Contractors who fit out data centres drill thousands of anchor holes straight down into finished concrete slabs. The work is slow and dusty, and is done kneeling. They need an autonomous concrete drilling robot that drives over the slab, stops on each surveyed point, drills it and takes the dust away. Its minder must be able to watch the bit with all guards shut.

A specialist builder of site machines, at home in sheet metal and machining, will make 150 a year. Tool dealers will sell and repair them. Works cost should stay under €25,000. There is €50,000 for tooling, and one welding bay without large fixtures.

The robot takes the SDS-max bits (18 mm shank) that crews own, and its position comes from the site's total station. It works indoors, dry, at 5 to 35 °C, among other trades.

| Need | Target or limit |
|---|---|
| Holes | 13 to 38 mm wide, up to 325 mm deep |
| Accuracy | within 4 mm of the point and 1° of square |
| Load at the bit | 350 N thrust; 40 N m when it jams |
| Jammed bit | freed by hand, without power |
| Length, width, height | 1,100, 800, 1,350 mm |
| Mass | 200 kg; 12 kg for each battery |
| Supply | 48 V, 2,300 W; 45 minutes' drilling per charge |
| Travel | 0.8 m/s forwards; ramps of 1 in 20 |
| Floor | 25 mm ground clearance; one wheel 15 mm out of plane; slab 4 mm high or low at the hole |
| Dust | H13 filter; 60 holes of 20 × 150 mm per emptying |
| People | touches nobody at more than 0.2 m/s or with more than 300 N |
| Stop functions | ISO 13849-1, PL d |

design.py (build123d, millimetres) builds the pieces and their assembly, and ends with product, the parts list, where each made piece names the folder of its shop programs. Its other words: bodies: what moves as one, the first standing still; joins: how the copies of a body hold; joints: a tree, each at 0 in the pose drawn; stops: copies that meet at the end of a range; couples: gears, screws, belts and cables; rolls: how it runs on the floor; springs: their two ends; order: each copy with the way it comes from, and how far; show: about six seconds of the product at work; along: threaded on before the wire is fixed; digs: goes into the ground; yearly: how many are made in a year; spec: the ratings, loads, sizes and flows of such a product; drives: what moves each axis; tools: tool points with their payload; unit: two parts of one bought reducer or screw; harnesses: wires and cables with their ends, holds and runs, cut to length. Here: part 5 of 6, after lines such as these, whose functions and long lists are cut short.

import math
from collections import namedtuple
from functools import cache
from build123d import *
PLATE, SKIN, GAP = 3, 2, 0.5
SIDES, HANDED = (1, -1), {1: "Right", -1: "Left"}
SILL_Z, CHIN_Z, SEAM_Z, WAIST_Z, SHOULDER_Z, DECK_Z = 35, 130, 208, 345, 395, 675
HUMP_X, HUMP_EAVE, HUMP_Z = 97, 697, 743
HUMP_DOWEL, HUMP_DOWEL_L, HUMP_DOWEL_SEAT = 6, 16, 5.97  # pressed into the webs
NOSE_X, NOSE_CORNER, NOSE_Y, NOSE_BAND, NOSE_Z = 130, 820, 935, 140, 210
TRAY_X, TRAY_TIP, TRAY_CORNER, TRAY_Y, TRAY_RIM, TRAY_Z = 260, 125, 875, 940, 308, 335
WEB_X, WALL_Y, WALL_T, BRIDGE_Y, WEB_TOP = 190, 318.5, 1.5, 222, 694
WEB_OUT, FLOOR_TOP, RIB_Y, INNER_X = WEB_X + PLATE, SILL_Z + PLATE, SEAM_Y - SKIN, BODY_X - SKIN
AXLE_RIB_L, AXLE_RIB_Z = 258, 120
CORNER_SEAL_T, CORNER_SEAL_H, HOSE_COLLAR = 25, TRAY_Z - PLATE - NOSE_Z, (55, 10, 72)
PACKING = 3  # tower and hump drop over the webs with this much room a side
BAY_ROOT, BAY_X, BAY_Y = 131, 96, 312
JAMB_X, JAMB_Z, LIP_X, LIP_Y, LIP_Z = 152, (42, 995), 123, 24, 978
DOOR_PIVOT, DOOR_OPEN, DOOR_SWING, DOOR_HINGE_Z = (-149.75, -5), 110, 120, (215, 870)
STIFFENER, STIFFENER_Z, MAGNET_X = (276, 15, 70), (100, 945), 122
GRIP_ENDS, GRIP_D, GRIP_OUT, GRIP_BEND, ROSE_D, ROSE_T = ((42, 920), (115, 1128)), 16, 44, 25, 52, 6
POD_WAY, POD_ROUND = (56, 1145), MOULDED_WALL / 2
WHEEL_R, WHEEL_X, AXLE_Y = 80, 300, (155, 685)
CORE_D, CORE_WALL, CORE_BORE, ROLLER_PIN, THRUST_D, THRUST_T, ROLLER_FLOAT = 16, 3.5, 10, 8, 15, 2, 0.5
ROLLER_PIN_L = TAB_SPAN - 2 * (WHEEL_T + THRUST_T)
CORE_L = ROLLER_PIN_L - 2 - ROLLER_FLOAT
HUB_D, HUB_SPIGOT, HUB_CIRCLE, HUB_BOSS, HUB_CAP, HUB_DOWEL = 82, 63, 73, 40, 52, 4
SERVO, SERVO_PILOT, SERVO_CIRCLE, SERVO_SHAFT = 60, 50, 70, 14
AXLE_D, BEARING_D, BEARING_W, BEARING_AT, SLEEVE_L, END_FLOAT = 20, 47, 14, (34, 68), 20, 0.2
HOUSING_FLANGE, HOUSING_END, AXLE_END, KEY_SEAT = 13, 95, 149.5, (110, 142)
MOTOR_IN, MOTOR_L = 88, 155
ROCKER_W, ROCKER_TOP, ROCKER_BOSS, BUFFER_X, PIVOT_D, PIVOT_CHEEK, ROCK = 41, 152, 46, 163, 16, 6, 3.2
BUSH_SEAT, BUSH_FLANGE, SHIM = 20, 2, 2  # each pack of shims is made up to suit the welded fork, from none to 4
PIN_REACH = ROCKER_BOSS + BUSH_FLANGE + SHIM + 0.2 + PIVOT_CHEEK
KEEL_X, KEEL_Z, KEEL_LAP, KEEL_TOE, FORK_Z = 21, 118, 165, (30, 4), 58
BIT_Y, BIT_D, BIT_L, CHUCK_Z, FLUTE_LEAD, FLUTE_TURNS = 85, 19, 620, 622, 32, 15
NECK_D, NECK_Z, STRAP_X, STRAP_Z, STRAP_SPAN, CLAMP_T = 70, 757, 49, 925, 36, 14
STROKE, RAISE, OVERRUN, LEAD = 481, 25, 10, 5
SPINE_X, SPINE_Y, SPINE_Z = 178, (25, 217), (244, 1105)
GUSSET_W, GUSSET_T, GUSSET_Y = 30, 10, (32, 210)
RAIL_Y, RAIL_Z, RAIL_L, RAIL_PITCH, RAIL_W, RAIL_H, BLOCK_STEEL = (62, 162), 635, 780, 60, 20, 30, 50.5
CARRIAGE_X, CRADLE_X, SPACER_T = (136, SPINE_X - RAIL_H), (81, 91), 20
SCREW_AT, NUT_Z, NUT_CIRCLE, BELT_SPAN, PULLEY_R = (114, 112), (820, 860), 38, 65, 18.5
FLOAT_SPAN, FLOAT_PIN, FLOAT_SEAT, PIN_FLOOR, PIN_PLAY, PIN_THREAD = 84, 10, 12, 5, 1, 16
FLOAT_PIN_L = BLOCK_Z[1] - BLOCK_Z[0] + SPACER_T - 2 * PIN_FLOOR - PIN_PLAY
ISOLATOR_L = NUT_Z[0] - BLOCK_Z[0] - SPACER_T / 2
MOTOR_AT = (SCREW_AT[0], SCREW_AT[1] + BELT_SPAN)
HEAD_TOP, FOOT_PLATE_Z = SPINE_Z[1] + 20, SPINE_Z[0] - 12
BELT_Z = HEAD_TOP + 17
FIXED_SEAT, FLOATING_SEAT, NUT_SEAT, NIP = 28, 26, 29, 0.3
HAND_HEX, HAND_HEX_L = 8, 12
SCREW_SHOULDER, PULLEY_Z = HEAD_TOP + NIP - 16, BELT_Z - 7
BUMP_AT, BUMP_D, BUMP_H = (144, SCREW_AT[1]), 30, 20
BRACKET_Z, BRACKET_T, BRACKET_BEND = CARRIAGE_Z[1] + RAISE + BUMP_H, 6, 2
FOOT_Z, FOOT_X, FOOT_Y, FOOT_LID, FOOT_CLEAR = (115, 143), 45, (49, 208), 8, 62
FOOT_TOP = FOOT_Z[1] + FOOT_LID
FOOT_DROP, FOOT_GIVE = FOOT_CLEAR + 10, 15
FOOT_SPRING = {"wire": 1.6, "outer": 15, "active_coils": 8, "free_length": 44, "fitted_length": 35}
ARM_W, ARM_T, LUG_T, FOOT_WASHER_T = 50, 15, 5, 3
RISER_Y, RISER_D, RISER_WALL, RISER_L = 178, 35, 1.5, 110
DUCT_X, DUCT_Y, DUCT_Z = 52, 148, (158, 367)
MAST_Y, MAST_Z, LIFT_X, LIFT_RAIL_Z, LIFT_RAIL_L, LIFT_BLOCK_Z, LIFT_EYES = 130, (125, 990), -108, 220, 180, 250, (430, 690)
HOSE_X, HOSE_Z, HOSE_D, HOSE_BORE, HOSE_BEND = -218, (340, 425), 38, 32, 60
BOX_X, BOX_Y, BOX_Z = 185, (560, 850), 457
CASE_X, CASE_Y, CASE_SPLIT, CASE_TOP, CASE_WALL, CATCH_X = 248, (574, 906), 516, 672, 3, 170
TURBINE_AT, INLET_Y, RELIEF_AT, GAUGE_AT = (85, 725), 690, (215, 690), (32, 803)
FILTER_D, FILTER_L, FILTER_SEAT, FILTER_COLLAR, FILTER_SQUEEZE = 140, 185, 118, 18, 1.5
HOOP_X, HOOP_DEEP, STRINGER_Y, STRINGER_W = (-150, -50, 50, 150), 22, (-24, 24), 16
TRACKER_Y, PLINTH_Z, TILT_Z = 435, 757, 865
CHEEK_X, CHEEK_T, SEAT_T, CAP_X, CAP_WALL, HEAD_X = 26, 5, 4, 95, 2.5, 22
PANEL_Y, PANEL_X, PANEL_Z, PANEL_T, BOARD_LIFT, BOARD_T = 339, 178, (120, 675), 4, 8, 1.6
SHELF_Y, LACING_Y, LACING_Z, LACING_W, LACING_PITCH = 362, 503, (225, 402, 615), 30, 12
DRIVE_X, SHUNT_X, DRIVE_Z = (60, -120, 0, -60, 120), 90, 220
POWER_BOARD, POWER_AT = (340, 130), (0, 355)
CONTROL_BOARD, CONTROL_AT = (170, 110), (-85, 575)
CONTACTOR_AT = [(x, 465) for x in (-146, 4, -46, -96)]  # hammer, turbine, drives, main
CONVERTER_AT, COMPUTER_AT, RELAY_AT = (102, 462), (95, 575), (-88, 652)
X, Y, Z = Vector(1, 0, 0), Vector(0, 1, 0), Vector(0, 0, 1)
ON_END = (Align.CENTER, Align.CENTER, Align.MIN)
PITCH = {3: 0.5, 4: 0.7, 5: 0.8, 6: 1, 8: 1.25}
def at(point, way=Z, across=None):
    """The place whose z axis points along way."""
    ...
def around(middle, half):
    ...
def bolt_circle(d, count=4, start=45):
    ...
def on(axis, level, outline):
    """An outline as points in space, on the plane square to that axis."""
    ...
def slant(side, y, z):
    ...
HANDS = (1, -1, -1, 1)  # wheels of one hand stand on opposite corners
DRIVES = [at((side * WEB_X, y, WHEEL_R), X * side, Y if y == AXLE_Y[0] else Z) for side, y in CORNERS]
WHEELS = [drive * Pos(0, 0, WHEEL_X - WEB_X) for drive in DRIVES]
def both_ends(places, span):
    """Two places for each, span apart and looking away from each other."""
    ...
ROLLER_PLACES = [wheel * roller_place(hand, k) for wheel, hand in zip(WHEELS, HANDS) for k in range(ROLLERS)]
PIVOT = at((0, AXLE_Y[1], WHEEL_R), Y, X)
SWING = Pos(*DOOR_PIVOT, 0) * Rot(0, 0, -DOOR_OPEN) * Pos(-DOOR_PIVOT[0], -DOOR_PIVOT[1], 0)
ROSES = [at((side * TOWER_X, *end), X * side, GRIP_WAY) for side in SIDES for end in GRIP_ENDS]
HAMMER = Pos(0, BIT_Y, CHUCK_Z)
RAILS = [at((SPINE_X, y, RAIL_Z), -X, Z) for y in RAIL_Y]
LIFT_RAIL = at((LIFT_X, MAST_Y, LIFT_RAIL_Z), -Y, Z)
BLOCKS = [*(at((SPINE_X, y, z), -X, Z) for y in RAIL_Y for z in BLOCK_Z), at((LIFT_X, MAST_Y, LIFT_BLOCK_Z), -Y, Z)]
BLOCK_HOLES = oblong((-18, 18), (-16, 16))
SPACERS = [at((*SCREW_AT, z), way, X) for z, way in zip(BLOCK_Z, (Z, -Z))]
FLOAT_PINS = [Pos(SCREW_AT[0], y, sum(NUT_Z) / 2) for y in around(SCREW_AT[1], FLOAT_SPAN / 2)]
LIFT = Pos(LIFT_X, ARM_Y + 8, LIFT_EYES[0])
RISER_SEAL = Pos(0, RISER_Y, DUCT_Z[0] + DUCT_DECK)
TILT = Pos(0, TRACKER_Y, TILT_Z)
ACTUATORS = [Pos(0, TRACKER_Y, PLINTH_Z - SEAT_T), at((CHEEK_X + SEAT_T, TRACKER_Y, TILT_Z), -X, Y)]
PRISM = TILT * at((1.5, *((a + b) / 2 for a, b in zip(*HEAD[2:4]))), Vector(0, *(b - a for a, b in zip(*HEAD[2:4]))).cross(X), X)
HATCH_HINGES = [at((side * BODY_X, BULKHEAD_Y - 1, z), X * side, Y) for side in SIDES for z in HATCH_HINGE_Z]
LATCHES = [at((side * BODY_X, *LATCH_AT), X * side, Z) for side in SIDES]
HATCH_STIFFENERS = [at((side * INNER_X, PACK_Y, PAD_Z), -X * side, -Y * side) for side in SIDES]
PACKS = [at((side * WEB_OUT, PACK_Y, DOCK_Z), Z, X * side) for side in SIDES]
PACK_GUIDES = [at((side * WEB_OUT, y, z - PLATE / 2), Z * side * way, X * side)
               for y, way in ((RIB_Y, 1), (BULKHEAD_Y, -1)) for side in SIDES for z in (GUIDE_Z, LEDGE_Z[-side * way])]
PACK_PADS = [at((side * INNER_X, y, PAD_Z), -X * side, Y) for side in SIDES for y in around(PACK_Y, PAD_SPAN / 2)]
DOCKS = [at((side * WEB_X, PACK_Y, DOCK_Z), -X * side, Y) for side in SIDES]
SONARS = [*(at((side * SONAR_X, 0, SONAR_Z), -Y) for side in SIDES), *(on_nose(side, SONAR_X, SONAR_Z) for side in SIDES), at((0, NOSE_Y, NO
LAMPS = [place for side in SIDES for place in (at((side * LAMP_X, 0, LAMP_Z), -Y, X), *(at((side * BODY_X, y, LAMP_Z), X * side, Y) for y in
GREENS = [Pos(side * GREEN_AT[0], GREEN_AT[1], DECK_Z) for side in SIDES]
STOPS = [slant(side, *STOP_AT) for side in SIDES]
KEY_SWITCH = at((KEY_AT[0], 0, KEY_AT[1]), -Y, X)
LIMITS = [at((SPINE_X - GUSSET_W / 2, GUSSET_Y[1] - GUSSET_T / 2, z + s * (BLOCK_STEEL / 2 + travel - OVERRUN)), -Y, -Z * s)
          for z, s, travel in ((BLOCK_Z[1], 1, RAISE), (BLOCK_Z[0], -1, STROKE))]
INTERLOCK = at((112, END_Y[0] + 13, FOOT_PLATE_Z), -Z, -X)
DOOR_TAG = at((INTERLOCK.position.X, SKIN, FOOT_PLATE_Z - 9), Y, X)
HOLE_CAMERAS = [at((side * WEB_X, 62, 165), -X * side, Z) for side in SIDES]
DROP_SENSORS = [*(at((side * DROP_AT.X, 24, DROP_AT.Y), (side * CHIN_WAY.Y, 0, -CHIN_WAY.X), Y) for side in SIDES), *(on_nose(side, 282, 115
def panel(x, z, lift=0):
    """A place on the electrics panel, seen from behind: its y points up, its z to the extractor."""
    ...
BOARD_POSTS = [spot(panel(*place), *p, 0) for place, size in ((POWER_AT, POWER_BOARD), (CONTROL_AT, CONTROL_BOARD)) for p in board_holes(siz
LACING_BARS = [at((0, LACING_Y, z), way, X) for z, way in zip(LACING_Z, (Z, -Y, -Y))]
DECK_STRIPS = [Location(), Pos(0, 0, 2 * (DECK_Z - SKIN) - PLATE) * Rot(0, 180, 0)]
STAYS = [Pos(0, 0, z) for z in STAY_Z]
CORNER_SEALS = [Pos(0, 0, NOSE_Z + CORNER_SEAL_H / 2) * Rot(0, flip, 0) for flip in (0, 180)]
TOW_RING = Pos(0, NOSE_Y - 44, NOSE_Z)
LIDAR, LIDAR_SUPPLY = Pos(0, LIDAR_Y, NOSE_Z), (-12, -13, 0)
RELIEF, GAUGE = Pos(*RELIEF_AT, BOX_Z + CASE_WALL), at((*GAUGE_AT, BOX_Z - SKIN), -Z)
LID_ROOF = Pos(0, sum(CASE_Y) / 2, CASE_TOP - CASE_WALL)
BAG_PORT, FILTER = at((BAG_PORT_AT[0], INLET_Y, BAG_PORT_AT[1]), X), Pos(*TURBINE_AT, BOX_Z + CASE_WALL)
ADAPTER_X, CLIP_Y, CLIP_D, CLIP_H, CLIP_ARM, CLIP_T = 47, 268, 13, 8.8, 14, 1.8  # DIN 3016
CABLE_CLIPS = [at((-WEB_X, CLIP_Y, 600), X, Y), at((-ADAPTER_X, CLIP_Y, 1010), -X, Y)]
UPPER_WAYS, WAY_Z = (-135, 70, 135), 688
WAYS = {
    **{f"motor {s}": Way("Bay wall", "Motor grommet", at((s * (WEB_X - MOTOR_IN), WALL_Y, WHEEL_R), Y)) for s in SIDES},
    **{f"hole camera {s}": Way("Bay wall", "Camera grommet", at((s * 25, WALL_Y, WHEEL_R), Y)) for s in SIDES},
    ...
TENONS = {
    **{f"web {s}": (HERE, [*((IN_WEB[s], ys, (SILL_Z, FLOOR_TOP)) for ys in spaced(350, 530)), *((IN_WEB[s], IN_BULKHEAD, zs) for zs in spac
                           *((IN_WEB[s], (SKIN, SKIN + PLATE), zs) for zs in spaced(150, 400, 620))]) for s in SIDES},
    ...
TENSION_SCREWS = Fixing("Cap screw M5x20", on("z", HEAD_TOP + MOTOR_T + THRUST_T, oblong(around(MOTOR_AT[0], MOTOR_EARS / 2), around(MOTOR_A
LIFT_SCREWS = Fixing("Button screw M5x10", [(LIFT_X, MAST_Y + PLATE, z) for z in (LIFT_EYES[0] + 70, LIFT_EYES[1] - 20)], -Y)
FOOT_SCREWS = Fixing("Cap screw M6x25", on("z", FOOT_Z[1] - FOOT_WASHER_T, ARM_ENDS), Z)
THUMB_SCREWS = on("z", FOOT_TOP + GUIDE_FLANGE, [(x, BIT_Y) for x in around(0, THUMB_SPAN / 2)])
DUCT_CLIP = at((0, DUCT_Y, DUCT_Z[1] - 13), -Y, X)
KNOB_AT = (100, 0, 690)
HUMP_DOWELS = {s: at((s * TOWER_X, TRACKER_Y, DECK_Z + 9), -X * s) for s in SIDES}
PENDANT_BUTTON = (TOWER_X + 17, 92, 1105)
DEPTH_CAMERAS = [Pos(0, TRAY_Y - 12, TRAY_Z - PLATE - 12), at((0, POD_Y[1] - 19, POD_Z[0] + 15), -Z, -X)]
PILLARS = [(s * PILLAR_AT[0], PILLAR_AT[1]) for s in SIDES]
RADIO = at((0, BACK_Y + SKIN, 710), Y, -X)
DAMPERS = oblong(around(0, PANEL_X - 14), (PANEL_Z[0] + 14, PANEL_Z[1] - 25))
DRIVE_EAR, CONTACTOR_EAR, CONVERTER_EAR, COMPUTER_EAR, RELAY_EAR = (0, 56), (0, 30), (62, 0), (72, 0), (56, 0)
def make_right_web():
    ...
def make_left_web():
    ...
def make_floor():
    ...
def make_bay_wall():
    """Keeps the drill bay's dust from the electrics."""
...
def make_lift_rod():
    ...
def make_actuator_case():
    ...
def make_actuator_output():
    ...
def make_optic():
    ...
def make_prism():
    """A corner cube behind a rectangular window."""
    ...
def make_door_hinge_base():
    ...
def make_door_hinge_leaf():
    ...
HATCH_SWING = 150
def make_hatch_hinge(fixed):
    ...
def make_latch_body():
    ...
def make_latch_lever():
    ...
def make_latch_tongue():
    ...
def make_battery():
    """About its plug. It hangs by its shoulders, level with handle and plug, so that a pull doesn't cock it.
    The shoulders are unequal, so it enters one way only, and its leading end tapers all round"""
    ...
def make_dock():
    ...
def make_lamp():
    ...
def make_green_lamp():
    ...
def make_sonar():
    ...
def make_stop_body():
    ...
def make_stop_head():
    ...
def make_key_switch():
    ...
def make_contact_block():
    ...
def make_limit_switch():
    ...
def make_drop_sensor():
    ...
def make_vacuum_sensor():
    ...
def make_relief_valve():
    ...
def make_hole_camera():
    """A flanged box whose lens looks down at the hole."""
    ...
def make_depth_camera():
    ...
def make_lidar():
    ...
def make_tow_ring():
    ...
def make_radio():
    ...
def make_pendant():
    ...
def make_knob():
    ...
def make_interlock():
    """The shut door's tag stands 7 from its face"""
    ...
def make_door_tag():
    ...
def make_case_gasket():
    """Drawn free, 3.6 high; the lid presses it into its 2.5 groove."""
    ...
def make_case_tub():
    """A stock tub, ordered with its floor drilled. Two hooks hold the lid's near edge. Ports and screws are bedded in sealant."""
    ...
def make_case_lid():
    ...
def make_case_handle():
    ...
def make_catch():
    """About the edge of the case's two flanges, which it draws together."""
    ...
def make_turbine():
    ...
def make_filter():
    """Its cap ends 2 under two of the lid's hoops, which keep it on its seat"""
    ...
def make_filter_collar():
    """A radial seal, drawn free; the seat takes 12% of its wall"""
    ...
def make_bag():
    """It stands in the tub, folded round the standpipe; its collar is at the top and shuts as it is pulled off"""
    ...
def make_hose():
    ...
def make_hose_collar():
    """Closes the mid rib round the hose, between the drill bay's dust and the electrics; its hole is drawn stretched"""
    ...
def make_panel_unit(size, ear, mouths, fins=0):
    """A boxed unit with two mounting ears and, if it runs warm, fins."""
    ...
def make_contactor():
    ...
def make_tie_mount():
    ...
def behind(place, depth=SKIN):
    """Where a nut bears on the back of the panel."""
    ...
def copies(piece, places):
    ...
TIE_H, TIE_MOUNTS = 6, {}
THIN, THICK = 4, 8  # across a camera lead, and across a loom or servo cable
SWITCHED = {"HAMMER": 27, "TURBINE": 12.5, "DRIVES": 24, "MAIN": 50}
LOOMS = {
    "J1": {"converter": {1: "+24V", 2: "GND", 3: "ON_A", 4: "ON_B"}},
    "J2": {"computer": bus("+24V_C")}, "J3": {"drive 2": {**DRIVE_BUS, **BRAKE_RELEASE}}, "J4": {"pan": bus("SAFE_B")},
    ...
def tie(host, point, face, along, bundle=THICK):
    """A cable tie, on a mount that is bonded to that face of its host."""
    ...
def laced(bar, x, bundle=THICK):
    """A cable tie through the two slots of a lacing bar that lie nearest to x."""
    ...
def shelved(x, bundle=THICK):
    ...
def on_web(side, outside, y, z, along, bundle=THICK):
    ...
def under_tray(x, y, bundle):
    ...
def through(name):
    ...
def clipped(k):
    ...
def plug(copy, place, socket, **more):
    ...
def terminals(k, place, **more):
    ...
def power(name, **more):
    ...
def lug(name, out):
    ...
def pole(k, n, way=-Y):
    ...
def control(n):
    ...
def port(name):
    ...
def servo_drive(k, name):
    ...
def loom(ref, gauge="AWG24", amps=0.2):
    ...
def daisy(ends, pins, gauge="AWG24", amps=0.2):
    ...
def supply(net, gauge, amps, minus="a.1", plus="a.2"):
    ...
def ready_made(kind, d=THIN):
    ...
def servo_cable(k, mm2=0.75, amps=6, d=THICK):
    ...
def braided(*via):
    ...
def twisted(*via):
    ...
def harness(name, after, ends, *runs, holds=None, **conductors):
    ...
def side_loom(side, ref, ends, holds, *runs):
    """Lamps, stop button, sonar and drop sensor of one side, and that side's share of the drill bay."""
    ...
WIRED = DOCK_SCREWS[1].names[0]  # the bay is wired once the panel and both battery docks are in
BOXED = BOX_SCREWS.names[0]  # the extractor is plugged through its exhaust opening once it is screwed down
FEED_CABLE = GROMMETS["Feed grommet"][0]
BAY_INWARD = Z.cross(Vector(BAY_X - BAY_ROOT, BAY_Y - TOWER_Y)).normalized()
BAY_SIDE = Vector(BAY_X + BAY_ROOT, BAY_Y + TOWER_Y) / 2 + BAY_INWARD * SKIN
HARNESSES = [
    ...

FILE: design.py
    harness("Coil leads", WIRED, {"a": control(5), **{f"coil {k}": plug(f"Contactor-{k}", panel(*p), COIL_SOCKET) for k, p in enumerate(CONTACTOR_AT, 1)}},
            *(["a", length, [CONTACTOR_AT[k - 1][0], 422, 505], f"coil {k}"] for k, length in enumerate((120, 180, 135, 110), 1)), wires=loom("J5")),
    *(harness(f"Wheel cable {k}", WIRED, (servo_drive(k, "motor"), plug(f"Wheel gearmotor-{k}", DRIVES[k - 1], WHEEL_SOCKET)), ["a", 260, [x, 482, 150], "b"], cables=servo_cable(k))
      for k, x in ((1, 80), (2, -110))),
    *(harness(f"Wheel cable {k}", WIRED, (servo_drive(k, "motor"), plug(f"Wheel gearmotor-{k}", DRIVES[k - 1], WHEEL_SOCKET, exit=-Y)), ["a", 85, "bar", length, "b"],
              holds={"bar": laced(1, x)}, cables=servo_cable(k)) for k, x, length in ((3, 8, 228), (4, -60, 205))),
    harness("Feed cable", WIRED, ({**servo_drive(5, "motor"), "amps": 13, "mm2": 1.5}, plug("Feed motor-1", Pos(*MOTOR_AT, HEAD_TOP), FEED_SOCKET, exit=Y)),  # high-current contacts
            ["a", 235, [135, 484, 265], "low", 215, "high", 235, [148, 470, 678], "wall", 200, [103, 252, 738], "tower", 245, [72, 268, 950], "b"],
            holds={"low": laced(2, 156, FEED_CABLE), "high": laced(3, 156, FEED_CABLE), "wall": through("feed"),
                   "tower": {**tie("Tower back-1", BAY_SIDE + Z * 840, BAY_INWARD, Z, FEED_CABLE), "after": "@tower"}}, cables=servo_cable(5, 1.5, 11, FEED_CABLE)),
    harness("Hammer cable", WIRED, {"plus": pole(1, 1, Y), "minus": lug("GND 3", Z), "b": plug("Hammer adapter-1", HAMMER, HAMMER_SOCKET)},
            ["plus", 195, [-160, 455, 515], "high"], ["minus", 305, [-168, 400, 425], [-170, 480, 490], "high"],
            braided("high", 190, [-150, 465, 682], "shelf", 43, "wall", 135, [-160, 275, 665], "web", 660, [-181, CLIP_Y, 545], [-118, CLIP_Y, 500], [-58, CLIP_Y, 560], [-58, CLIP_Y, 750], "hammer", 53, "b"),
            holds={"high": laced(3, -156, CLIP_D), "shelf": shelved(UPPER_WAYS[0], CLIP_D), "wall": through("hammer"), "web": clipped(1), "hammer": clipped(2)},
            wires=supply("HAMMER", 8, SWITCHED["HAMMER"], "minus.1", "plus.1")),
    side_loom(1, 6, {"door": plug("Door switch-1", INTERLOCK, DOOR_SOCKET), **{name: plug(f"Limit switch-{k}", LIMITS[k - 1], LIMIT_SOCKET) for k, name in ((1, "top"), (2, "bottom"))}},
              {**{name: tie("Electrics panel-1", (x, SHELF_Y, PANEL_Z[1] - PANEL_T), -Z, X) for name, x in (("first", 40), ("shelf", 110))},
               **{name: on_web(1, False, 250, z, Z, THIN) for name, z in (("bay", 450), ("upper", 580))},
               **{name: tie("Gusset-2", (SPINE_X - GUSSET_W / 2, GUSSET_Y[1] - GUSSET_T / 2, z), -Y, Z, 3) for name, z in (("gusset", 720), ("middle", 850))},
               "foot": tie("Foot plate-1", (142, 142, FOOT_PLATE_Z), -Z, Y, THIN)},
              braided("a", 125, [-20, 392, 640], "first", 71, "shelf", 190, [165, 385, 630], [195, 370, 600], "rear"), ["shelf", 125, [160, 410, 645], "stop"],
              braided("rear", 115, [218, 280, 560], [215, 288, 525], "web", 105, [168, 280, 510], "bay"), ["bay", 191, [172, 245, 410], [140, 222, 400], [142, 196, 385], "bottom"],
              braided("bay", 340, [175, 250, 290], [145, 230, 224], "foot", 64, "door"),
              ["web", 95, [170, 278, 530], "upper", 180, [165, 240, 620], [140, 212, 650], [150, 198, 685], "gusset", 130.5, "middle", 54, "top"]),
    side_loom(-1, 7, {"main": terminals(3, KEY_SWITCH), "lift": plug("Lift actuator-1", LIFT, LIFT_SOCKET)}, {"bay": tie("Mast-1", (-150, MAST_Y + PLATE, 580), Y, Z, 3)},
              braided("a", 170, [-160, 400, 606], [-195, 370, 595], "rear"), ["a", 115, [-150, 415, 628], "stop"], ["low", 145, [-212, 115, 290], [-220, 80, 255], "main"],
              braided("front", 125, [-215, 190, 560], [-210, 200, 522], "web", 125, [-170, 195, 520], [-155, 150, 535], "bay"), ["bay", 115, [-150, 134, 512], [-150, 116, 510], "lift"]),
    harness("Nose loom", WIRED, {"a": control(8), **{f"sonar {k}": plug(f"Sonar-{k}", SONARS[k - 1], SONAR_SOCKET) for k in (3, 4, 5)},
                                 **{f"drop {k}": plug(f"Drop sensor-{k}", DROP_SENSORS[k - 1], DROP_SOCKET) for k in (3, 4)}, "lidar": plug("Lidar-1", LIDAR, LIDAR_SOCKETS[1])},
            braided("a", 245, [-58, 470, 520], "bar", 260, [-45, 520, 275], "deck", 175, [-36, 745, 238], "way", 105, [-32, 790, 180], "under"),
            ["under", 225, [120, 790, 185], [195, 782, 186], "sonar 3"], ["under", 275, [-120, 800, 185], [-195, 782, 186], "sonar 4"], ["under", 120, [45, 820, 175], [10, 838, 162], "sonar 5"],
            ["under", 265, [120, 795, 178], [228, 778, 170], "drop 3"], ["under", 315, [-120, 805, 178], [-228, 778, 170], "drop 4"], ["under", 105, [-22, 812, 180], [-22, 824, 160], "lidar"],
            holds={"bar": laced(2, -60), "deck": tie("Nose deck-1", (WAYS["deck"].place.position.X, 620, NOSE_Z), Z, Y), "way": through("deck"),
                   "under": tie("Nose deck-1", (15, 815, NOSE_Z - PLATE), -Z, X)}, wires=loom("J8")),
    *(harness(f"Hole camera lead {k}", WIRED, (port(f"{hand} hole"), plug(f"Hole camera-{k}", HOLE_CAMERAS[k - 1], HOLE_SOCKET)),
              ["a", 195, [x, 480, 510], "bar", 442, [s * 8 - 24, 478, 235], [s * 13, 470, 90], "floor", 100, "wall", 285, [s * 45, 275, 125], [s * 150, 270, 190], "web",
               175, [s * 152, MAST_Y, 205], [s * 165, 88, 222], "b"],
              holds={"bar": laced(2, x, THIN), "floor": tie("Floor-1", (s * 14, 410, FLOOR_TOP), Z, Y, THIN), "wall": through(f"hole camera {s}"), "web": on_web(s, False, 205, 190, Y, THIN)},
              cables=ready_made("USB cable")) for k, s, hand, x in ((1, 1, "right", 80), (2, -1, "left", 53))),
    harness("Lidar lead", WIRED, (port("lidar"), plug("Lidar-1", LIDAR, LIDAR_SOCKETS[0])), ["a", 195, [107, 480, 510], "bar", 292, [60, 505, 325], [2, 550, 245], "deck", 151, "b"],
            holds={"bar": laced(2, 107, 5), "deck": tie("Nose deck-1", (0, 620, NOSE_Z), Z, Y, 5)}, cables=ready_made("Cat6", 5)),
    harness("Nose camera lead", "@tray", (port("nose"), plug("Depth camera-1", DEPTH_CAMERAS[0], DEPTH_SOCKET)),
            ["a", 195, [134, 480, 510], "bar", 130, [130, 508, 335], "near", 240, "far", 46, "wall", 105, "b"],
            holds={"bar": laced(2, 134, THIN), "near": under_tray(120, 560, THIN), "far": under_tray(0, 750, THIN), "wall": through("nose camera")}, cables=ready_made("USB cable")),
    harness("Turbine cable", "@tray", (power("TURBINE"), plug("Turbine-1", Pos(*TURBINE_AT, BOX_Z - SKIN), TURBINE_SOCKET, after=BOXED)),
            braided("a", 210, "tray", 105, [-27, 620, 305], "way", 160, [-28, 680, 378], "b"), holds={"tray": under_tray(-25, 560, 6), "way": through("turbine")}, wires=supply("TURBINE", 14, SWITCHED["TURBINE"])),
    harness("Vacuum sensor lead", "@tray", {"a": control(11), "gauge": plug("Vacuum sensor-1", GAUGE, GAUGE_SOCKET, after=BOXED)},
            ["a", 285, [10, 470, 540], "bar", 130, [20, 508, 335], "tray", 75, [20, 600, 312], "way", 110, [20, 635, 358], "box", 150, [26, 775, 348], "gauge"],
            holds={"bar": laced(2, 20, 3), "tray": under_tray(20, 560, 3), "way": through("gauge"), "box": tie("Tray-1", (18, 700, TRAY_Z), Z, Y, 3)}, wires=loom("J11")),
    harness("Tracker loom", "@tracker", {"a": control(4), **{name: plug(f"Tracker actuator-{k}", ACTUATORS[k - 1], ACTUATOR_SOCKET) for k, name in ((1, "pan"), (2, "tilt"))}},
            ["a", 200, [-60, 440, 585], [-25, 484, 575], "bar", 114, [-8, 470, 680], "pan"],
            ["bar", 259, [-5, 450, 665], [3, TRACKER_Y, 715], [3, TRACKER_Y, 762], [16, TRACKER_Y, 772], [32, TRACKER_Y, 776], "yoke", 88, [55, TRACKER_Y, 826], [82, TRACKER_Y, 833], "tilt"],
            holds={"bar": laced(3, -15, THIN), "yoke": tie("Yoke-1", (CHEEK_X + CHEEK_T, TRACKER_Y, 803), X, Z, 2.4)},
            wires=loom("J4", "AWG26 silicone", 1) + daisy(["pan", "tilt"], LOOMS["J4"]["pan"], "AWG26 silicone", 0.5)),
    harness("Tracking camera lead", "@tracker", (port("tracker"), plug("Tracking camera-1", TILT, OPTIC_SOCKET, after="@tracker head")),
            twisted("a", 155, [35, 474, 565], "bar", 259, [8, 440, 660], [-3, TRACKER_Y, 715], [-3, TRACKER_Y, 762], [-16, TRACKER_Y, 772], [-32, TRACKER_Y, 776], "yoke",
                    145, [-48, TRACKER_Y, 845], [-36, TRACKER_Y, TILT_Z], [-14, TRACKER_Y, TILT_Z], "b"),
            holds={"bar": laced(3, 15, 2.4), "yoke": tie("Yoke cheek-1", (-CHEEK_X - CHEEK_T, TRACKER_Y, 803), -X, Z, 2.4)},
            wires=daisy("ab", {1: "+5V", 2: "D-", 3: "D+", 4: "GND"}, "AWG28 silicone")),
    harness("Pod camera lead", "@tower", (port("pod"), plug("Depth camera-2", DEPTH_CAMERAS[1], DEPTH_SOCKET)),
            ["a", 175, [80, 450, 645], "shelf", 44, "wall", 130, [70, 292, 725], "low", 130.5, "middle", 130.5, "high", 235, [66, 288, 1118], [60, 298, 1143], [POD_WAY[0], 322, POD_WAY[1]], "b"],
            holds={"shelf": shelved(UPPER_WAYS[1], THIN), "wall": through("camera"),
                   **{name: tie("Tower back-1", (UPPER_WAYS[1], BAY_Y - SKIN, z), -Y, Z, THIN) for name, z in (("low", 800), ("middle", 930), ("high", 1060))}}, cables=ready_made("USB cable")),
    harness("Radio lead", "@tower", (port("radio"), plug("Radio-1", RADIO, RADIO_SOCKET)), ["a", 225, [105, 460, 640], [45, 478, 700], "b"], cables=ready_made("Cat6", 5))]


if __name__ == "__main__":
    bearing_places = [d * Pos(0, 0, z) for d in DRIVES for z in BEARING_AT]
    plate_places = {hand: [w * Rot(flip, 0, 0) for w, h in zip(WHEELS, HANDS) if h == hand for flip in (0, 180)] for hand in SIDES}
    rocker, screw_axis, motor_axis = Pos(PIVOT.position), Pos(*SCREW_AT, 0), Pos(*MOTOR_AT, 0)
    fixed_bearings = [screw_axis * Pos(0, 0, SCREW_SHOULDER + z) for z in (0, 8)]
    spring_seat = LIFT * Pos(0, 0, -FOOT_SPRING["fitted_length"])
    assembly = Compound(children=[
        Location() * make_floor(),  # Floor-1
        Location() * make_right_web(),  # Right web-1
        Location() * make_left_web(),  # Left web-1
        Location() * make_bay_wall(),  # Bay wall-1
        Location() * make_wall_seal(),  # Wall seal-1
        Location() * make_bulkhead(),  # Bulkhead-1
        Location() * make_bridge(),  # Bridge-1
        *copies(make_lacing_bar(), LACING_BARS),  # Lacing bar
        *copies(make_axle_rib(), [Pos(s * (x - LACING_W / 2), y, z) for s in SIDES for x, y, z in ((WEB_OUT, SKIN, SILL_Z), (WEB_X, SKIN + PLATE, AXLE_RIB_Z))]),  # Axle rib
        Location() * make_right_front_rib(),  # Right front rib-1
        Location() * make_left_front_rib(),  # Left front rib-1
        Location() * make_right_mid_rib(),  # Right mid rib-1
        Location() * make_left_mid_rib(),  # Left mid rib-1
        *copies(make_deck_strip(), DECK_STRIPS),  # Deck strip
        *copies(make_mast_stay(), STAYS),  # Mast stay
        *copies(make_pack_guide(), PACK_GUIDES),  # Pack guide
        Location() * make_nose_deck(),  # Nose deck-1
        Location() * make_nose(),  # Nose-1
        Location() * make_vee_wall(),  # Vee wall-1
        *copies(make_pivot_cheek(), TENONS["pivot cheek"][0]),  # Pivot cheek
        *copies(make_fork_keel(), [Pos(s * KEEL_X, 0, 0) for s in SIDES]),  # Fork keel
        *copies(make_motor_collar(), [Pos(s * (WEB_X - MOTOR_IN), AXLE_Y[1], NOSE_Z) for s in SIDES]),  # Motor collar
        *copies(make_corner_seal(), CORNER_SEALS),  # Corner seal
        *copies(make_rocker_cheek(), [rocker * Pos(0, y, 0) for y in around(0, ROCKER_W + PLATE / 2)]),  # Rocker cheek
        *copies(make_rocker_end(), [rocker, rocker * Rot(0, 0, 180)]),  # Rocker end
        PIVOT * make_rocker_boss(),  # Rocker boss-1
        *copies(make_flanged_bush(PIVOT_D + 0.03, BUSH_SEAT, 18, 27, BUSH_FLANGE), both_ends([PIVOT], 2 * ROCKER_BOSS)),  # Rocker bush
        *copies(ring(22, PIVOT_D + 0.1, SHIM), [*both_ends([PIVOT], 2 * (PIN_REACH - PIVOT_CHEEK - SHIM)), PIVOT * Pos(0, 0, PIN_REACH)]),  # Shim pack
        PIVOT * make_rocker_pin(),  # Rocker pin-1
        PIVOT * Pos(0, 0, PIN_REACH + SHIM + 0.15) * make_circlip(20, 15.2, 1),  # Pin circlip-1
        *copies(make_buffer(40, 45, 8), [Pos(s * BUFFER_X, AXLE_Y[1], ROCKER_TOP) for s in SIDES]),  # Rocker buffer
        *copies(make_wheel_motor(), DRIVES),  # Wheel gearmotor
        *copies(make_keyed_shaft(), DRIVES),  # Gearmotor shaft
        *copies(make_bearing_housing(), DRIVES),  # Bearing housing
        *copies(make_axle(), DRIVES),  # Axle
        *copies(ring(28.6, AXLE_D, BEARING_W), bearing_places),  # Axle bearing inner
        *copies(ring(BEARING_D, 28.7, BEARING_W), bearing_places),  # Axle bearing outer
        *copies(make_axle_sleeve(), [p * Pos(0, 0, BEARING_W) for p in bearing_places]),  # Axle sleeve
        *copies(make_circlip(49.5, 41, 1.75), [d * Pos(0, 0, BEARING_AT[0] - END_FLOAT - 1.75) for d in DRIVES]),  # Bearing circlip
        *copies(ring(40, 25, 7), [d * Pos(0, 0, HOUSING_END - 8) for d in DRIVES]),  # Lip seal
        *copies(make_key(), DRIVES),  # Hub key
        *copies(make_hub(), WHEELS),  # Hub
        *copies(make_hub_cap(), WHEELS),  # Hub cap
        *copies(ring(24, 8.4, 2), [w * Pos(0, 0, HUB_CAP) for w in WHEELS]),  # Hub washer
        *copies(make_right_hand_plate(), plate_places[1]),  # Right hand plate
        *copies(make_left_hand_plate(), plate_places[-1]),  # Left hand plate
        *copies(make_roller(), ROLLER_PLACES),  # Roller
        *copies(make_roller_core(), ROLLER_PLACES),  # Roller core
        *copies(make_flanged_bush(ROLLER_PIN + 0.05, CORE_BORE + 0.03, 8.5, THRUST_D, 1), both_ends(ROLLER_PLACES, CORE_L)),  # Roller bush
        *copies(ring(THRUST_D, 5.3, THRUST_T), both_ends(ROLLER_PLACES, ROLLER_PIN_L)),  # Thrust washer
        *copies(make_roller_axle(), ROLLER_PLACES),  # Roller axle
        Location() * make_spine(),  # Spine-1
        *copies(make_gusset(), [Pos(SPINE_X, y, 0) for y in GUSSET_Y]),  # Gusset
        Location() * make_head_plate(),  # Head plate-1
        Location() * make_foot_plate(),  # Foot plate-1
        Location() * make_bearing_retainer(),  # Bearing retainer-1
        Location() * make_motor_plate(),  # Motor plate-1
        *copies(ring(THRUST_D, 5.3, THRUST_T), [at(p, -Z) for p in TENSION_SCREWS.points]),  # Slot washer
        Location() * make_stop_bracket(),  # Stop bracket-1
        *copies(make_rail(RAIL_L), RAILS),  # Feed rail
        *copies(make_rail_block(), BLOCKS[:4]),  # Feed block
        Location() * make_carriage(),  # Carriage-1
        Location() * make_nut_block(),  # Nut block-1
        *copies(make_cradle_spacer(), SPACERS),  # Cradle spacer
        *copies(make_float_pin(), FLOAT_PINS),  # Float pin
        *copies(ring(FLOAT_SEAT + 0.03, FLOAT_PIN + 0.05, 15), both_ends(FLOAT_PINS, NUT_Z[1] - NUT_Z[0] - 30)),  # Float bush
        screw_axis * make_ball_screw(),  # Ball screw-1
        screw_axis * Pos(0, 0, NUT_Z[1]) * make_ball_nut(),  # Ball nut-1
        *copies(ring(17.1, 12, 8), fixed_bearings),  # Fixed bearing inner
        *copies(ring(28, 17.2, 8), fixed_bearings),  # Fixed bearing outer
        screw_axis * Pos(0, 0, FLOATING_Z) * ring(15.1, 10, 8),  # Floating bearing inner-1
        screw_axis * Pos(0, 0, FLOATING_Z) * ring(26, 15.2, 8),  # Floating bearing outer-1
        screw_axis * Pos(0, 0, FLOATING_Z - 1) * make_circlip(14, 9.6, 1),  # Screw circlip-1
        screw_axis * Pos(0, 0, HEAD_TOP + NIP) * revolved([(6, 0), (8.4, 0), (8.4, 1), (10.5, 1), (10.5, 8), (6, 8)]),  # Screw lock nut-1
        motor_axis * Pos(0, 0, HEAD_TOP) * make_feed_motor(),  # Feed motor-1
        motor_axis * Pos(0, 0, HEAD_TOP) * make_keyed_shaft(),  # Feed rotor-1
        screw_axis * Pos(0, 0, PULLEY_Z) * make_pulley(10),  # Screw pulley-1
        motor_axis * Pos(0, 0, PULLEY_Z) * make_pulley(SERVO_SHAFT),  # Motor pulley-1
        *copies(make_set_screw(), [axis * at((-reach, 0, PULLEY_Z + 18), -X) for axis, reach in ((screw_axis, 10), (motor_axis, 13))]),  # Set screw
        screw_axis * Pos(0, BELT_SPAN / 2, BELT_Z) * make_belt(),  # Belt-1
        *copies(make_buffer(BUMP_D, BUMP_H, 8), [at((*BUMP_AT, BRACKET_Z), -Z), Pos(*BUMP_AT, SPINE_Z[0])]),  # Feed buffer
        *copies(make_limit_switch(), LIMITS),  # Limit switch
        *copies(ring(25, FLOAT_PIN + GAP, ISOLATOR_L), both_ends(FLOAT_PINS, NUT_Z[1] - NUT_Z[0])),  # Isolator
        Location() * make_cradle(),  # Cradle-1
        Location() * make_neck_saddle(),  # Neck saddle-1
        Location() * make_neck_cap(),  # Neck cap-1
        Location() * make_hammer_strap(),  # Hammer strap-1
        at((CRADLE_X[0], BIT_Y, STRAP_Z), -X, Y) * make_strap_boss(),  # Strap boss-1
        HAMMER * make_hammer_body(),  # Hammer-1
        HAMMER * at((0, -41, 358), -Y, X) * make_mode_dial(),  # Mode dial-1
        HAMMER * make_hammer_adapter(),  # Hammer adapter-1
        HAMMER * make_chuck(),  # Chuck-1
        *copies(Cylinder(LOCK_D / 2, LOCK_L, align=ON_END), [HAMMER * Pos(p) for p in LOCKS]),  # Locking roller
        HAMMER * make_chuck_sleeve(),  # Chuck sleeve-1
        HAMMER * Pos(0, 0, CHUCK_SPRING_Z[0]) * ring(36, 32.4, CHUCK_SPRING_Z[1] - CHUCK_SPRING_Z[0]),  # Chuck spring-1
        HAMMER * Pos(0, 0, 15) * ring(54, 2 * HOLDER_R, 5),  # Chuck ring-1
        HAMMER * make_dust_cap(),  # Dust cap-1
        HAMMER * make_bit(),  # Drill bit-1
        Location() * make_mast(),  # Mast-1
        LIFT_RAIL * make_rail(LIFT_RAIL_L),  # Lift rail-1
        BLOCKS[4] * make_rail_block(),  # Lift block-1
        LIFT * make_lift_case(),  # Lift actuator-1
        LIFT * make_lift_rod(),  # Lift rod-1
        Location() * make_foot_arm(),  # Foot arm-1
        Location() * make_spring_lug(),  # Spring lug-1
        spring_seat * make_foot_spring(),  # Foot spring-1
        spring_seat * ring(11, 8.2, FOOT_SPRING["fitted_length"] - FOOT_GIVE),  # Spring guide-1
        LIFT * at((0, 0, -SHOULDER_L), -Z) * make_shoulder_screw(),  # Shoulder screw-1
        *copies(ring(17, 6.4, FOOT_WASHER_T), map(Pos, FOOT_SCREWS.points)),  # Foot washer
        Location() * make_foot_block(),  # Foot block-1
        Location() * make_foot_lid(),  # Foot lid-1
        Pos(0, BIT_Y, FOOT_TOP) * make_guide_bush(),  # Guide bush-1
        *copies(make_thumb_screw(), map(Pos, THUMB_SCREWS)),  # Thumb screw
        Pos(0, BIT_Y, FOOT_Z[0]) * make_dust_cup(),  # Dust cup-1
        Pos(0, BIT_Y, FOOT_CLEAR) * make_brush_ring(),  # Brush ring-1
        Pos(0, RISER_Y, FOOT_Z[1]) * make_riser(),  # Riser-1
        Location() * make_dust_duct(),  # Dust duct-1
        RISER_SEAL * make_riser_seal(),  # Riser seal-1
        Location() * make_duct_cover(),  # Duct cover-1
        DUCT_CLIP * make_duct_clip(),  # Duct clip-1
        Location() * make_hose(),  # Dust hose-1
        Location() * make_hose_collar(),  # Hose collar-1
        *copies(ring(HOSE_D + 1.6, HOSE_D, 9), [at((-DUCT_X - 10, RISER_Y, HOSE_Z[0]), -X), at((HOSE_X, CUFF_Y - 8, HOSE_Z[1]), -Y)]),  # Hose clip
        Location() * make_inlet(),  # Inlet-1
        Location() * make_standpipe(),  # Standpipe-1
        Location() * make_turbine_box(),  # Turbine box-1
        Location() * make_exhaust_grille(),  # Exhaust grille-1
        Location() * make_silencer(),  # Silencer-1
        Pos(*TURBINE_AT, BOX_Z - SKIN) * make_turbine(),  # Turbine-1
        Location() * make_case_tub(),  # Case tub-1
        Location() * make_case_lid(),  # Case lid-1

        *copies(make_lid_hoop(), [LID_ROOF * Pos(x, 0, 0) for x in HOOP_X]),  # Lid hoop
        *copies(make_lid_stringer(), [LID_ROOF * Pos(0, y, 0) for y in STRINGER_Y]),  # Lid stringer
        RELIEF * make_relief_valve(),  # Relief valve-1
        behind(RELIEF, CASE_WALL) * make_thin_nut(32, 38, 5),  # Valve nut-1
        GAUGE * make_vacuum_sensor(),  # Vacuum sensor-1
        FILTER * make_filter_seat(),  # Filter seat-1
        Location() * make_case_gasket(),  # Case gasket-1
        *copies(make_case_handle(), [Pos(s * CATCH_X, 0, CASE_TOP) for s in SIDES]),  # Case handle
        *copies(make_catch(), [Pos(s * CATCH_X, CASE_Y[1] + 14, CASE_SPLIT) for s in SIDES]),  # Case catch
        FILTER * make_filter(),  # Filter-1
        FILTER * make_filter_collar(),  # Filter collar-1
        Location() * make_bag(),  # Dust bag-1
        Location() * make_right_fender(),  # Right fender-1
        Location() * make_left_fender(),  # Left fender-1
        Location() * make_right_corner_cover(),  # Right corner cover-1
        Location() * make_left_corner_cover(),  # Left corner cover-1
        Location() * make_right_flank(),  # Right flank-1
        Location() * make_left_flank(),  # Left flank-1
        Location() * make_right_hatch(),  # Right hatch-1
        Location() * make_left_hatch(),  # Left hatch-1
        *copies(make_hatch_stiffener(), HATCH_STIFFENERS),  # Hatch stiffener
        *copies(make_hatch_hinge(True), HATCH_HINGES),  # Hatch hinge base
        *copies(make_hatch_hinge(False), HATCH_HINGES),  # Hatch hinge leaf
        *copies(make_latch_body(), LATCHES),  # Latch body
        *copies(make_latch_lever(), LATCHES),  # Latch lever
        *copies(make_latch_tongue(), LATCHES),  # Latch tongue
        Location() * make_right_housing(),  # Right housing-1
        Location() * make_left_housing(),  # Left housing-1
        *copies(Box(94, 125, 8, align=ON_END), [behind(slant(s, 400, 500)) for s in SIDES]),  # Filter mat
        Location() * make_hump(),  # Hump-1
        *copies(make_packing_strip(), [Pos(s * (WEB_OUT + PACKING / 2), 0, 0) for s in SIDES]),  # Packing strip
        *copies(make_pull_dowel(), HUMP_DOWELS.values()),  # Pull dowel
        Location() * make_back_panel(),  # Back panel-1
        Location() * make_tray(),  # Tray-1
        *copies(make_pillar(), [Pos(*p, NOSE_Z) for p in PILLARS]),  # Pillar
        Location() * make_tower_shell(),  # Tower shell-1
        Location() * make_tower_back(),  # Tower back-1
        Location() * make_tower_roof(),  # Tower roof-1
        *copies(make_rose(), ROSES),  # Rose
        *copies(make_handle(), [p * Pos(0, 0, ROSE_T) for p in ROSES[::2]]),  # Handle
        Location() * make_pendant(),  # Pendant-1
        at(PENDANT_BUTTON, -Y) * revolved([(0, -14), (6, -14), (6, 0), (8, 0), (8, 5), (6, 7), (0, 7)]),  # Pendant button-1
        Location() * make_pod(),  # Pod-1
        Location() * make_top_cover(),  # Top cover-1
        Location() * make_door_frame(),  # Door frame-1
        *copies(make_door_hinge_base(), [Pos(0, 0, z) for z in DOOR_HINGE_Z]),  # Door hinge base
        *copies(make_door_hinge_leaf(), [SWING * Pos(0, 0, z) for z in DOOR_HINGE_Z]),  # Door hinge leaf
        SWING * make_door(),  # Door-1
        SWING * make_window(),  # Window-1
        SWING * make_window_frame(),  # Window frame-1
        *copies(make_stiffener(), [SWING * Pos(0, SKIN + STIFFENER[1] / 2, z) for z in STIFFENER_Z]),  # Stiffener
        *copies(Box(20, 7, 45), [SWING * Pos(s * MAGNET_X, LIP_Y - 3.5, z) for z in STIFFENER_Z for s in SIDES]),  # Door magnet
        SWING * at(KNOB_AT, -Y) * make_knob(),  # Door knob-1
        INTERLOCK * make_interlock(),  # Door switch-1
        SWING * DOOR_TAG * make_door_tag(),  # Door tag-1
        Location() * make_plinth(),  # Plinth-1
        Pos(0, TRACKER_Y, HUMP_Z) * make_pan_seat(),  # Pan seat-1
        *copies(make_actuator_case(), ACTUATORS),  # Tracker actuator
        *copies(make_actuator_output(), ACTUATORS),  # Tracker output
        Location() * make_yoke(),  # Yoke-1
        Location() * make_yoke_cheek(),  # Yoke cheek-1
        *copies(make_yoke_cap(), [TILT, TILT * Rot(0, 0, 180)]),  # Yoke cap
        Location() * make_tracker_head(),  # Tracker head-1
        Location() * make_head_cover(),  # Head cover-1
        TILT * at((-HEAD_X, 0, 0), -X) * make_trunnion(),  # Trunnion-1
        PRISM * make_prism(),  # Prism-1
        TILT * at((-CHEEK_X, 0, 0), -X) * ring(23.8, 20, 7),  # Tilt bearing inner-1
        TILT * at((-CHEEK_X, 0, 0), -X) * ring(32, 23.9, 7),  # Tilt bearing outer-1
        TILT * make_optic(),  # Tracking camera-1
        *copies(make_battery(), PACKS),  # Battery
        *copies(make_dock(), DOCKS),  # Battery dock
        *copies(Box(30, 30, 22.3, align=ON_END), PACK_PADS),  # Pack pad
        Location() * make_electrics_panel(),  # Electrics panel-1
        *copies(make_buffer(20, 15, 6), [at(p, Y) for p in on("y", WALL_Y + WALL_T, DAMPERS)]),  # Panel damper
        *copies(make_standoff(), [at(p, Y) for p in BOARD_POSTS]),  # Standoff
        panel(*POWER_AT, BOARD_LIFT) * make_power_board(),  # Power board-1
        panel(*CONTROL_AT, BOARD_LIFT) * make_control_board(),  # Control board-1
        *copies(make_panel_unit(SERVO_DRIVE, DRIVE_EAR, DRIVE_SOCKETS.values(), 3), [panel(x, DRIVE_Z) for x in DRIVE_X]),  # Servo drive
        *copies(make_contactor(), [panel(*p) for p in CONTACTOR_AT]),  # Contactor
        panel(SHUNT_X, DRIVE_Z) * make_panel_unit(SHUNT, DRIVE_EAR, [DRIVE_SOCKETS["supply"]], 1),  # Shunt regulator-1
        panel(*RELAY_AT) * make_panel_unit(RELAY, RELAY_EAR, [RELAY_SOCKET]),  # Safety relay-1
        panel(*CONVERTER_AT) * make_panel_unit(CONVERTER, CONVERTER_EAR, CONVERTER_SOCKETS, 9),  # Converter-1
        panel(*COMPUTER_AT) * make_panel_unit(COMPUTER, COMPUTER_EAR, PORTS.values(), 11),  # Computer-1
        *grommets("Motor grommet"),  # Motor grommet
        *grommets("Hammer grommet"),  # Hammer grommet
        *grommets("Feed grommet"),  # Feed grommet
        *grommets("Camera grommet"),  # Camera grommet
        *grommets("Lidar grommet"),  # Lidar grommet
        *grommets("Large grommet"),  # Large grommet
        *grommets("Medium grommet"),  # Medium grommet
        *grommets("Small grommet"),  # Small grommet
        *grommets("Blind grommet"),  # Blind grommet
        *copies(make_cable_clip(), CABLE_CLIPS),  # Cable clip
        *copies(make_tie_mount(), [place for _, place in TIE_MOUNTS.values()]),  # Tie mount
        *copies(make_lamp(), LAMPS),  # Amber lamp
        *copies(make_thin_nut(10, 16, 5), [*map(behind, LAMPS), behind(GAUGE, SKIN + CASE_WALL)]),  # Lamp nut
        *copies(make_green_lamp(), GREENS),  # Green lamp
        *copies(make_thin_nut(16, 19, 4), map(behind, GREENS + LATCHES)),  # Panel nut
        *copies(make_sonar(), SONARS),  # Sonar
        *copies(make_thin_nut(18, 24, 4), [*map(behind, SONARS), *map(behind, DROP_SENSORS, (PLATE, PLATE, SKIN, SKIN))]),  # Sonar nut
        *copies(make_stop_body(), STOPS),  # Stop button
        *copies(make_stop_head(), STOPS),  # Stop head
        KEY_SWITCH * make_key_switch(),  # Main switch-1
        *copies(make_contact_block(), map(behind, [*STOPS, KEY_SWITCH])),  # Contact block
        *copies(make_hole_camera(), HOLE_CAMERAS),  # Hole camera
        *copies(make_drop_sensor(), DROP_SENSORS),  # Drop sensor
        *copies(make_depth_camera(), DEPTH_CAMERAS),  # Depth camera
        LIDAR * make_lidar(),  # Lidar-1
        TOW_RING * make_tow_ring(),  # Tow ring-1
        RADIO * make_radio(),  # Radio-1
        *fasteners("Button screw M4x6"),  # Button screw M4x6
        *fasteners("Button screw M4x8"),  # Button screw M4x8
        *fasteners("Button screw M4x10"),  # Button screw M4x10
        *fasteners("Button screw M4x16"),  # Button screw M4x16
        *fasteners("Button screw M5x8"),  # Button screw M5x8
        *fasteners("Button screw M5x10"),  # Button screw M5x10
        *fasteners("Button screw M5x12"),  # Button screw M5x12
        *fasteners("Button screw M5x16"),  # Button screw M5x16
        *fasteners("Button screw M6x10"),  # Button screw M6x10
        *fasteners("Button screw M8x20"),  # Button screw M8x20
        *fasteners("Button screw M8x30"),  # Button screw M8x30
        *fasteners("Cap screw M3x6"),  # Cap screw M3x6
        *fasteners("Cap screw M3x10"),  # Cap screw M3x10
        *fasteners("Cap screw M4x16"),  # Cap screw M4x16
        *fasteners("Cap screw M5x12"),  # Cap screw M5x12
        *fasteners("Cap screw M5x20"),  # Cap screw M5x20
        *fasteners("Cap screw M5x25"),  # Cap screw M5x25
        *fasteners("Cap screw M5x30"),  # Cap screw M5x30
        *fasteners("Cap screw M6x16"),  # Cap screw M6x16
        *fasteners("Cap screw M6x25"),  # Cap screw M6x25
        *fasteners("Cap screw M6x35"),  # Cap screw M6x35
        *fasteners("Cap screw M6x50"),  # Cap screw M6x50
        *fasteners("Cap screw M8x16"),  # Cap screw M8x16
        *fasteners("Cap screw M8x65"),  # Cap screw M8x65
        *fasteners("Clinch nut M4"),  # Clinch nut M4
        *fasteners("Clinch nut M5"),  # Clinch nut M5
        *fasteners("Clinch nut M6"),  # Clinch nut M6
        *fasteners("Dowel 3x8"),  # Dowel 3x8
        *fasteners("Dowel 4x10"),  # Dowel 4x10
        *fasteners("Dowel 6x16"),  # Dowel 6x16
        *fasteners("Lock nut M4"),  # Lock nut M4
        *fasteners("Nut M3"),  # Nut M3
        *fasteners("Nut M5"),  # Nut M5
        *fasteners("Nut M8"),  # Nut M8
        *fasteners("Rivet 3x17"),  # Rivet 3x17
        *fasteners("Tapping screw 3.5x9.5"),  # Tapping screw 3.5x9.5
        *fasteners("Tapping screw 3.5x13"),  # Tapping screw 3.5x13
        *fasteners("Tapping screw 3.5x16"),  # Tapping screw 3.5x16
    ])


# ---------------------------------------------------------------- The product

STEEL, SHEET, BILLET, NYLON, ABS, ACETAL = "mild steel S235", "aluminium 5052-H32", "aluminium 6061-T6", "PA12", "ABS", "acetal (POM)"
STRONG_STEEL, SHAFT, STAINLESS, TOOL_STEEL, SPRING_STEEL = "structural steel S355", "steel C45", "stainless steel 304", "tool steel O1", "spring steel"
BLACK, YELLOW, DARK_PLASTIC, ANODISED, BLACK_ANODISED = "#232422 paint", "#f5b400 paint", "#1d1e1d plastic", "anodised aluminium", "black anodised"
MADE = [
    (STEEL, BLACK, ["Floor", "Right web", "Left web", "Bay wall", "Bulkhead", "Bridge", "Right front rib", "Left front rib", "Right mid rib", "Left mid rib", "Deck strip", "Pack guide",
                    "Lacing bar", "Axle rib", "Mast stay", "Nose deck", "Nose", "Vee wall", "Pivot cheek", "Fork keel", "Rocker cheek", "Rocker end", "Rocker boss", "Rose", "Handle"]),
    (STEEL, YELLOW, ["Door frame"]),
    (STEEL, "zinc steel", ["Bearing retainer", "Motor plate", "Spring lug", "Duct clip"]),
    (STRONG_STEEL, "zinc steel", ["Stop bracket", "Right hand plate", "Left hand plate"]),
    (STEEL, "#4a4b4c paint", ["Mast"]),
    (SHAFT, "blackened steel", ["Axle", "Rocker pin"]),
    (STAINLESS, "stainless steel", ["Axle sleeve", "Roller axle"]),
    (TOOL_STEEL, "ground steel", ["Guide bush"]),
    (SPRING_STEEL, "bright steel", ["Foot spring"]),
    (SHEET, BLACK, [*(f"{hand} {cover}" for hand in HANDED.values() for cover in ("fender", "corner cover", "flank", "hatch", "housing")), "Hump", "Back panel", "Turbine box", "Door", "Window frame",
                    "Hatch stiffener"]),
    (SHEET, YELLOW, ["Tower shell", "Tower back", "Tower roof", "Tray"]),
    (SHEET, "#58595a paint", ["Duct cover"]),
    (SHEET, "aluminium", ["Electrics panel", "Lid hoop", "Lid stringer", "Packing strip"]),
    (BILLET, ANODISED, ["Bearing housing", "Hub", "Riser", "Pan seat"]),
    (BILLET, "dark grey anodised aluminium", ["Spine", "Gusset", "Head plate", "Foot plate", "Carriage", "Nut block", "Cradle spacer", "Cradle", "Foot arm", "Foot block", "Foot lid",
                                              "Dust cup", "Stiffener"]),
    (BILLET, BLACK_ANODISED, ["Pillar", "Neck saddle", "Neck cap", "Hammer strap", "Strap boss", "Hub cap"]),
    (BILLET, "aluminium", ["Roller core", "Trunnion"]),
    ("TPU", "#3a3835 plastic", ["Roller"]),
    ("PC", "clear", ["Window"]),
    (ACETAL, DARK_PLASTIC, ["Riser seal"]),
    (ABS, DARK_PLASTIC, ["Pod", "Plinth", "Yoke cap"]),
    (NYLON, DARK_PLASTIC, ["Top cover", "Yoke", "Yoke cheek", "Tracker head", "Head cover", "Silencer", "Inlet", "Standpipe", "Filter seat"]),
    (NYLON, "#58595a plastic", ["Dust duct"]),
    (NYLON, "#d9740f plastic", ["Exhaust grille"]),
    ("FR4", "green", ["Power board", "Control board"]),
]
STANDARDS = {"Cap screw": "ISO4762", "Button screw": "ISO7380", "Tapping screw": "TAPPING", "Clinch nut": "CLINCH", "Lock nut": "ISO10511", "Nut": "ISO4032", "Dowel": "ISO2338", "Rivet": "RIVET"}
BLACK_SCREWS = ("Button screw M4x6", "Button screw M4x8", "Button screw M5x8", "Button screw M5x12", "Button screw M8x20", "Tapping screw 3.5x13", "Rivet 3x17")


def threads(male, d, points, way, length, pitch=None):
    return [{"male": male, "d": d, "pitch": pitch or PITCH[d], "from": Vector(p), "to": Vector(p) + way * length} for p in points]


def stud(d, length, pitch=None, start=0):
    return threads(True, d, [(0, 0, start)], -Z, length, pitch)


def nut(d, length, pitch=None, start=0):
    return threads(False, d, [(0, 0, start)], Z, length, pitch)


def unit(name, material, finish, grams, tapped=(), **more):
    return {"bought": name, "material": material, "finish": finish, "grams": grams, **({"threads": tapped} if tapped else {}), **more}


def buffer_unit(d, height, size, grams):
    return unit(f"rubber-metal buffer {d} x {height}, M{size} stud and thread", "rubber", "black rubber", grams, stud(size, 10) + nut(size, 1.5 * size, start=height - 1.5 * size))


GEARMOTOR = "servo motor 48 V 200 W with spring brake, encoder and right-angle planetary gearbox 25:1, 60 mm flange"
FEED_SERVO = "servo motor 48 V 400 W 1.27 N m with spring brake and multi-turn absolute encoder, 60 mm flange"
ROTARY_HAMMER = "rotary hammer SDS-max 10 J with brushless motor 48 V 1300 W, slip clutch and soft-start supply adapter"
FEED_GUIDE, LIFT_GUIDE = (f"profile rail and carriage 20, standard, double wipers, {length} long, 17.8 kN" for length in (RAIL_L, LIFT_RAIL_L))
BALL_SCREW = f"ball screw and nut 16 x 5 with wipers, thread {THREAD_L:.0f} long, hexagon {HAND_HEX} on the floating end, 13.5 kN"
LINEAR = f"linear actuator 24 V 20 W 200 N, {FOOT_DROP} stroke, self-locking, with limit switches"
ROTARY = "hollow-shaft servo actuator 24 V 15 W 2 N m with gearbox, absolute encoder and CAN driver"
FIXED_BEARING, ESTOP = "angular contact ball bearing 7001 2RS, 12 x 28 x 8", "emergency stop button 22 mm, 40 mm head, twist release"
DOOR_HINGE, HATCH_HINGE = f"cranked enclosure hinge 40, stop at {DOOR_SWING} degrees", f"surface hinge 40 x 46, stop at {HATCH_SWING} degrees"
LATCH, PENDANT, CASE_LID = "quarter-turn lever latch M16", "radio jog pendant with holder and its own cell", "hard case lid 500 x 330 with folding handles"
CARTRIDGE = f"HEPA H13 cartridge filter {FILTER_D} x {FILTER_L} with rubber collar"
FLANGE_THREADS = threads(False, 5, on("z", 0, bolt_circle(SERVO_CIRCLE)), -Z, 8)
BLOCK_THREADS = threads(False, 5, on("z", RAIL_H, BLOCK_HOLES), -Z, 6)
BOUGHT = {
    "Rocker bush": unit("flanged sintered bush 16 x 20 x 20", "sintered bronze", "bronze", 20),
    "Shim pack": unit("shim rings DIN 988 16 x 22, made up to suit", "steel", "bright steel", 3),
    "Wall seal": unit("adhesive EPDM foam strip 10 x 20", "foam", "black rubber", 10),
    "Motor collar": unit("adhesive EPDM foam sheet 15, die-cut", "foam", "black rubber", 12),
    "Corner seal": unit(f"adhesive closed-cell EPDM foam block {CORNER_SEAL_T}, cut 8 longer and higher than its room", "foam", "black rubber", 40),
    "Hose collar": unit(f"adhesive closed-cell EPDM foam sheet {HOSE_COLLAR[1]}, die-cut with a {HOSE_D - 3} hole", "foam", "black rubber", 3),
    "Pin circlip": unit("external circlip DIN 471 16", "spring steel", "blackened steel", 1, flexible=True),
    "Bearing circlip": unit("internal circlip DIN 472 47", "spring steel", "blackened steel", 6, flexible=True),
    "Screw circlip": unit("external circlip DIN 471 10", "spring steel", "blackened steel", 0.5, flexible=True),
    "Rocker buffer": buffer_unit(40, 45, 8, 85), "Feed buffer": buffer_unit(BUMP_D, BUMP_H, 8, 35), "Panel damper": buffer_unit(20, 15, 6, 13),
    "Isolator": unit("polyurethane spring ISO 10069 25 x 10.5 x 40, 80 Shore A", "rubber", "black rubber", 19),
    "Float pin": unit(f"hardened and ground shaft {FLOAT_PIN} h6 x {FLOAT_PIN_L}, both ends tapped M5", "bearing steel", "ground steel", 82,
                      [t for end, way in PIN_ENDS for t in threads(False, 5, [end], way, PIN_THREAD)]),
    "Float bush": unit("PTFE-lined wrapped bush ISO 3547 10 x 12 x 15", "steel", "bronze", 4),
    "Wheel gearmotor": unit(GEARMOTOR, "aluminium", "#2b2c2e paint", 2750, FLANGE_THREADS),
    "Gearmotor shaft": unit(GEARMOTOR, "steel", "bright steel", 50),
    **{f"{name} {part}": {"bought": f"BEARING {size}"} for name, size in (("Axle bearing", 6204), ("Floating bearing", 6000), ("Tilt bearing", 6804)) for part in ("inner", "outer")},
    "Fixed bearing inner": unit(FIXED_BEARING, "bearing steel", "ground steel", 7), "Fixed bearing outer": unit(FIXED_BEARING, "bearing steel", "ground steel", 15),
    "Lip seal": unit("shaft seal DIN 3760 25 x 40 x 7", "rubber NBR", "black rubber", 9),
    "Hub key": unit("parallel key DIN 6885 A 6 x 6 x 32", "steel", "bright steel", 9),
    "Pull dowel": unit(f"dowel pin with drawing thread ISO 8733 {HUMP_DOWEL} m6 x {HUMP_DOWEL_L}", "steel", "blackened steel", 3),
    "Hub washer": unit("large washer ISO 7093 M8", "steel", "zinc steel", 6), "Foot washer": unit("heavy washer DIN 7349 M6", "steel", "zinc steel", 4.6),
    "Roller bush": unit("PTFE-lined flanged bush ISO 3547 8 x 10 x 9.5", "steel", "bronze", 2.8),
    "Thrust washer": unit("heavy washer DIN 7349 M5", "stainless steel", "stainless steel", 2.4),
    "Slot washer": unit("heavy washer DIN 7349 M5", "steel", "zinc steel", 2.4),
    "Feed rail": unit(FEED_GUIDE, "bearing steel", "ground steel", 1720), "Feed block": unit(FEED_GUIDE, "bearing steel", "ground steel", 300, BLOCK_THREADS),
    "Lift rail": unit(LIFT_GUIDE, "bearing steel", "ground steel", 400), "Lift block": unit(LIFT_GUIDE, "bearing steel", "ground steel", 300, BLOCK_THREADS),
    "Ball screw": unit(BALL_SCREW, "bearing steel", "bright steel", 1305, stud(16, THREAD_L, LEAD, SCREW_SHOULDER) + stud(12, 11, 1, PULLEY_Z)),
    "Ball nut": unit(BALL_SCREW, "bearing steel", "grey steel", 220, nut(16, 50, LEAD, -40)),
    "Screw lock nut": unit("bearing lock nut M12 x 1", "steel", "blackened steel", 14, nut(12, 8, 1)),
    "Feed motor": unit(FEED_SERVO, "aluminium", "#2b2c2e paint", 1750, FLANGE_THREADS), "Feed rotor": unit(FEED_SERVO, "steel", "bright steel", 50),
    **{name: unit(f"timing pulley HTD 5M, 24 teeth, 9 mm belt, bore {d}", "aluminium", "aluminium", 45, threads(False, 4, [(-13.5, 0, 18)], X, 13.5 - d / 2))
       for name, d in (("Screw pulley", 10), ("Motor pulley", SERVO_SHAFT))},
    "Set screw": {"bought": "ISO4026 M4x6"},
    "Belt": unit("timing belt HTD 5M, 9 wide, endless, 250 long, 50 teeth", "rubber", "black rubber", 8, flexible=True),
    "Hammer": unit(ROTARY_HAMMER, "PA6-GF30", "#f5a100 plastic", 6900, threads(False, 8, [(-40, -10, STRAP_Z - CHUCK_Z)], X, 14)),
    "Mode dial": unit(ROTARY_HAMMER, "PA6-GF30", DARK_PLASTIC, 15), "Hammer adapter": unit(ROTARY_HAMMER, "PA6-GF30", DARK_PLASTIC, 250, threads(False, 5, [CLIP_THREAD], X, 9)),
    "Chuck": unit(ROTARY_HAMMER, "steel", "blackened steel", 460),
    "Locking roller": unit(ROTARY_HAMMER, "bearing steel", "ground steel", 7), "Chuck spring": unit(ROTARY_HAMMER, "spring steel", "bright steel", 12),
    "Chuck sleeve": unit(ROTARY_HAMMER, "PA6-GF30", DARK_PLASTIC, 160), "Chuck ring": unit(ROTARY_HAMMER, "PA6", "#f5b400 plastic", 9),
    "Dust cap": unit(ROTARY_HAMMER, "rubber", "black rubber", 20),
    "Drill bit": unit(f"carbide-tipped hammer drill bit SDS-max {BIT_D} x {BIT_L}", "steel", "bright steel", 970),
    "Lift actuator": unit(LINEAR, "aluminium", "#6f7173 paint", 800, threads(False, 5, [(0, 22, p.Z - LIFT_EYES[0]) for p in LIFT_SCREWS.points], -Y, 9)),
    "Lift rod": unit(LINEAR, "stainless steel", "chrome", 150, nut(6, 13)),
    "Shoulder screw": unit(f"shoulder screw ISO 7379 8 x {SHOULDER_L}, M6", "steel", "blackened steel", 23, stud(6, 11, start=-SHOULDER_L)),
    "Spring guide": unit("spacer sleeve 8.2 x 11 x 20", "brass", "brass", 7),
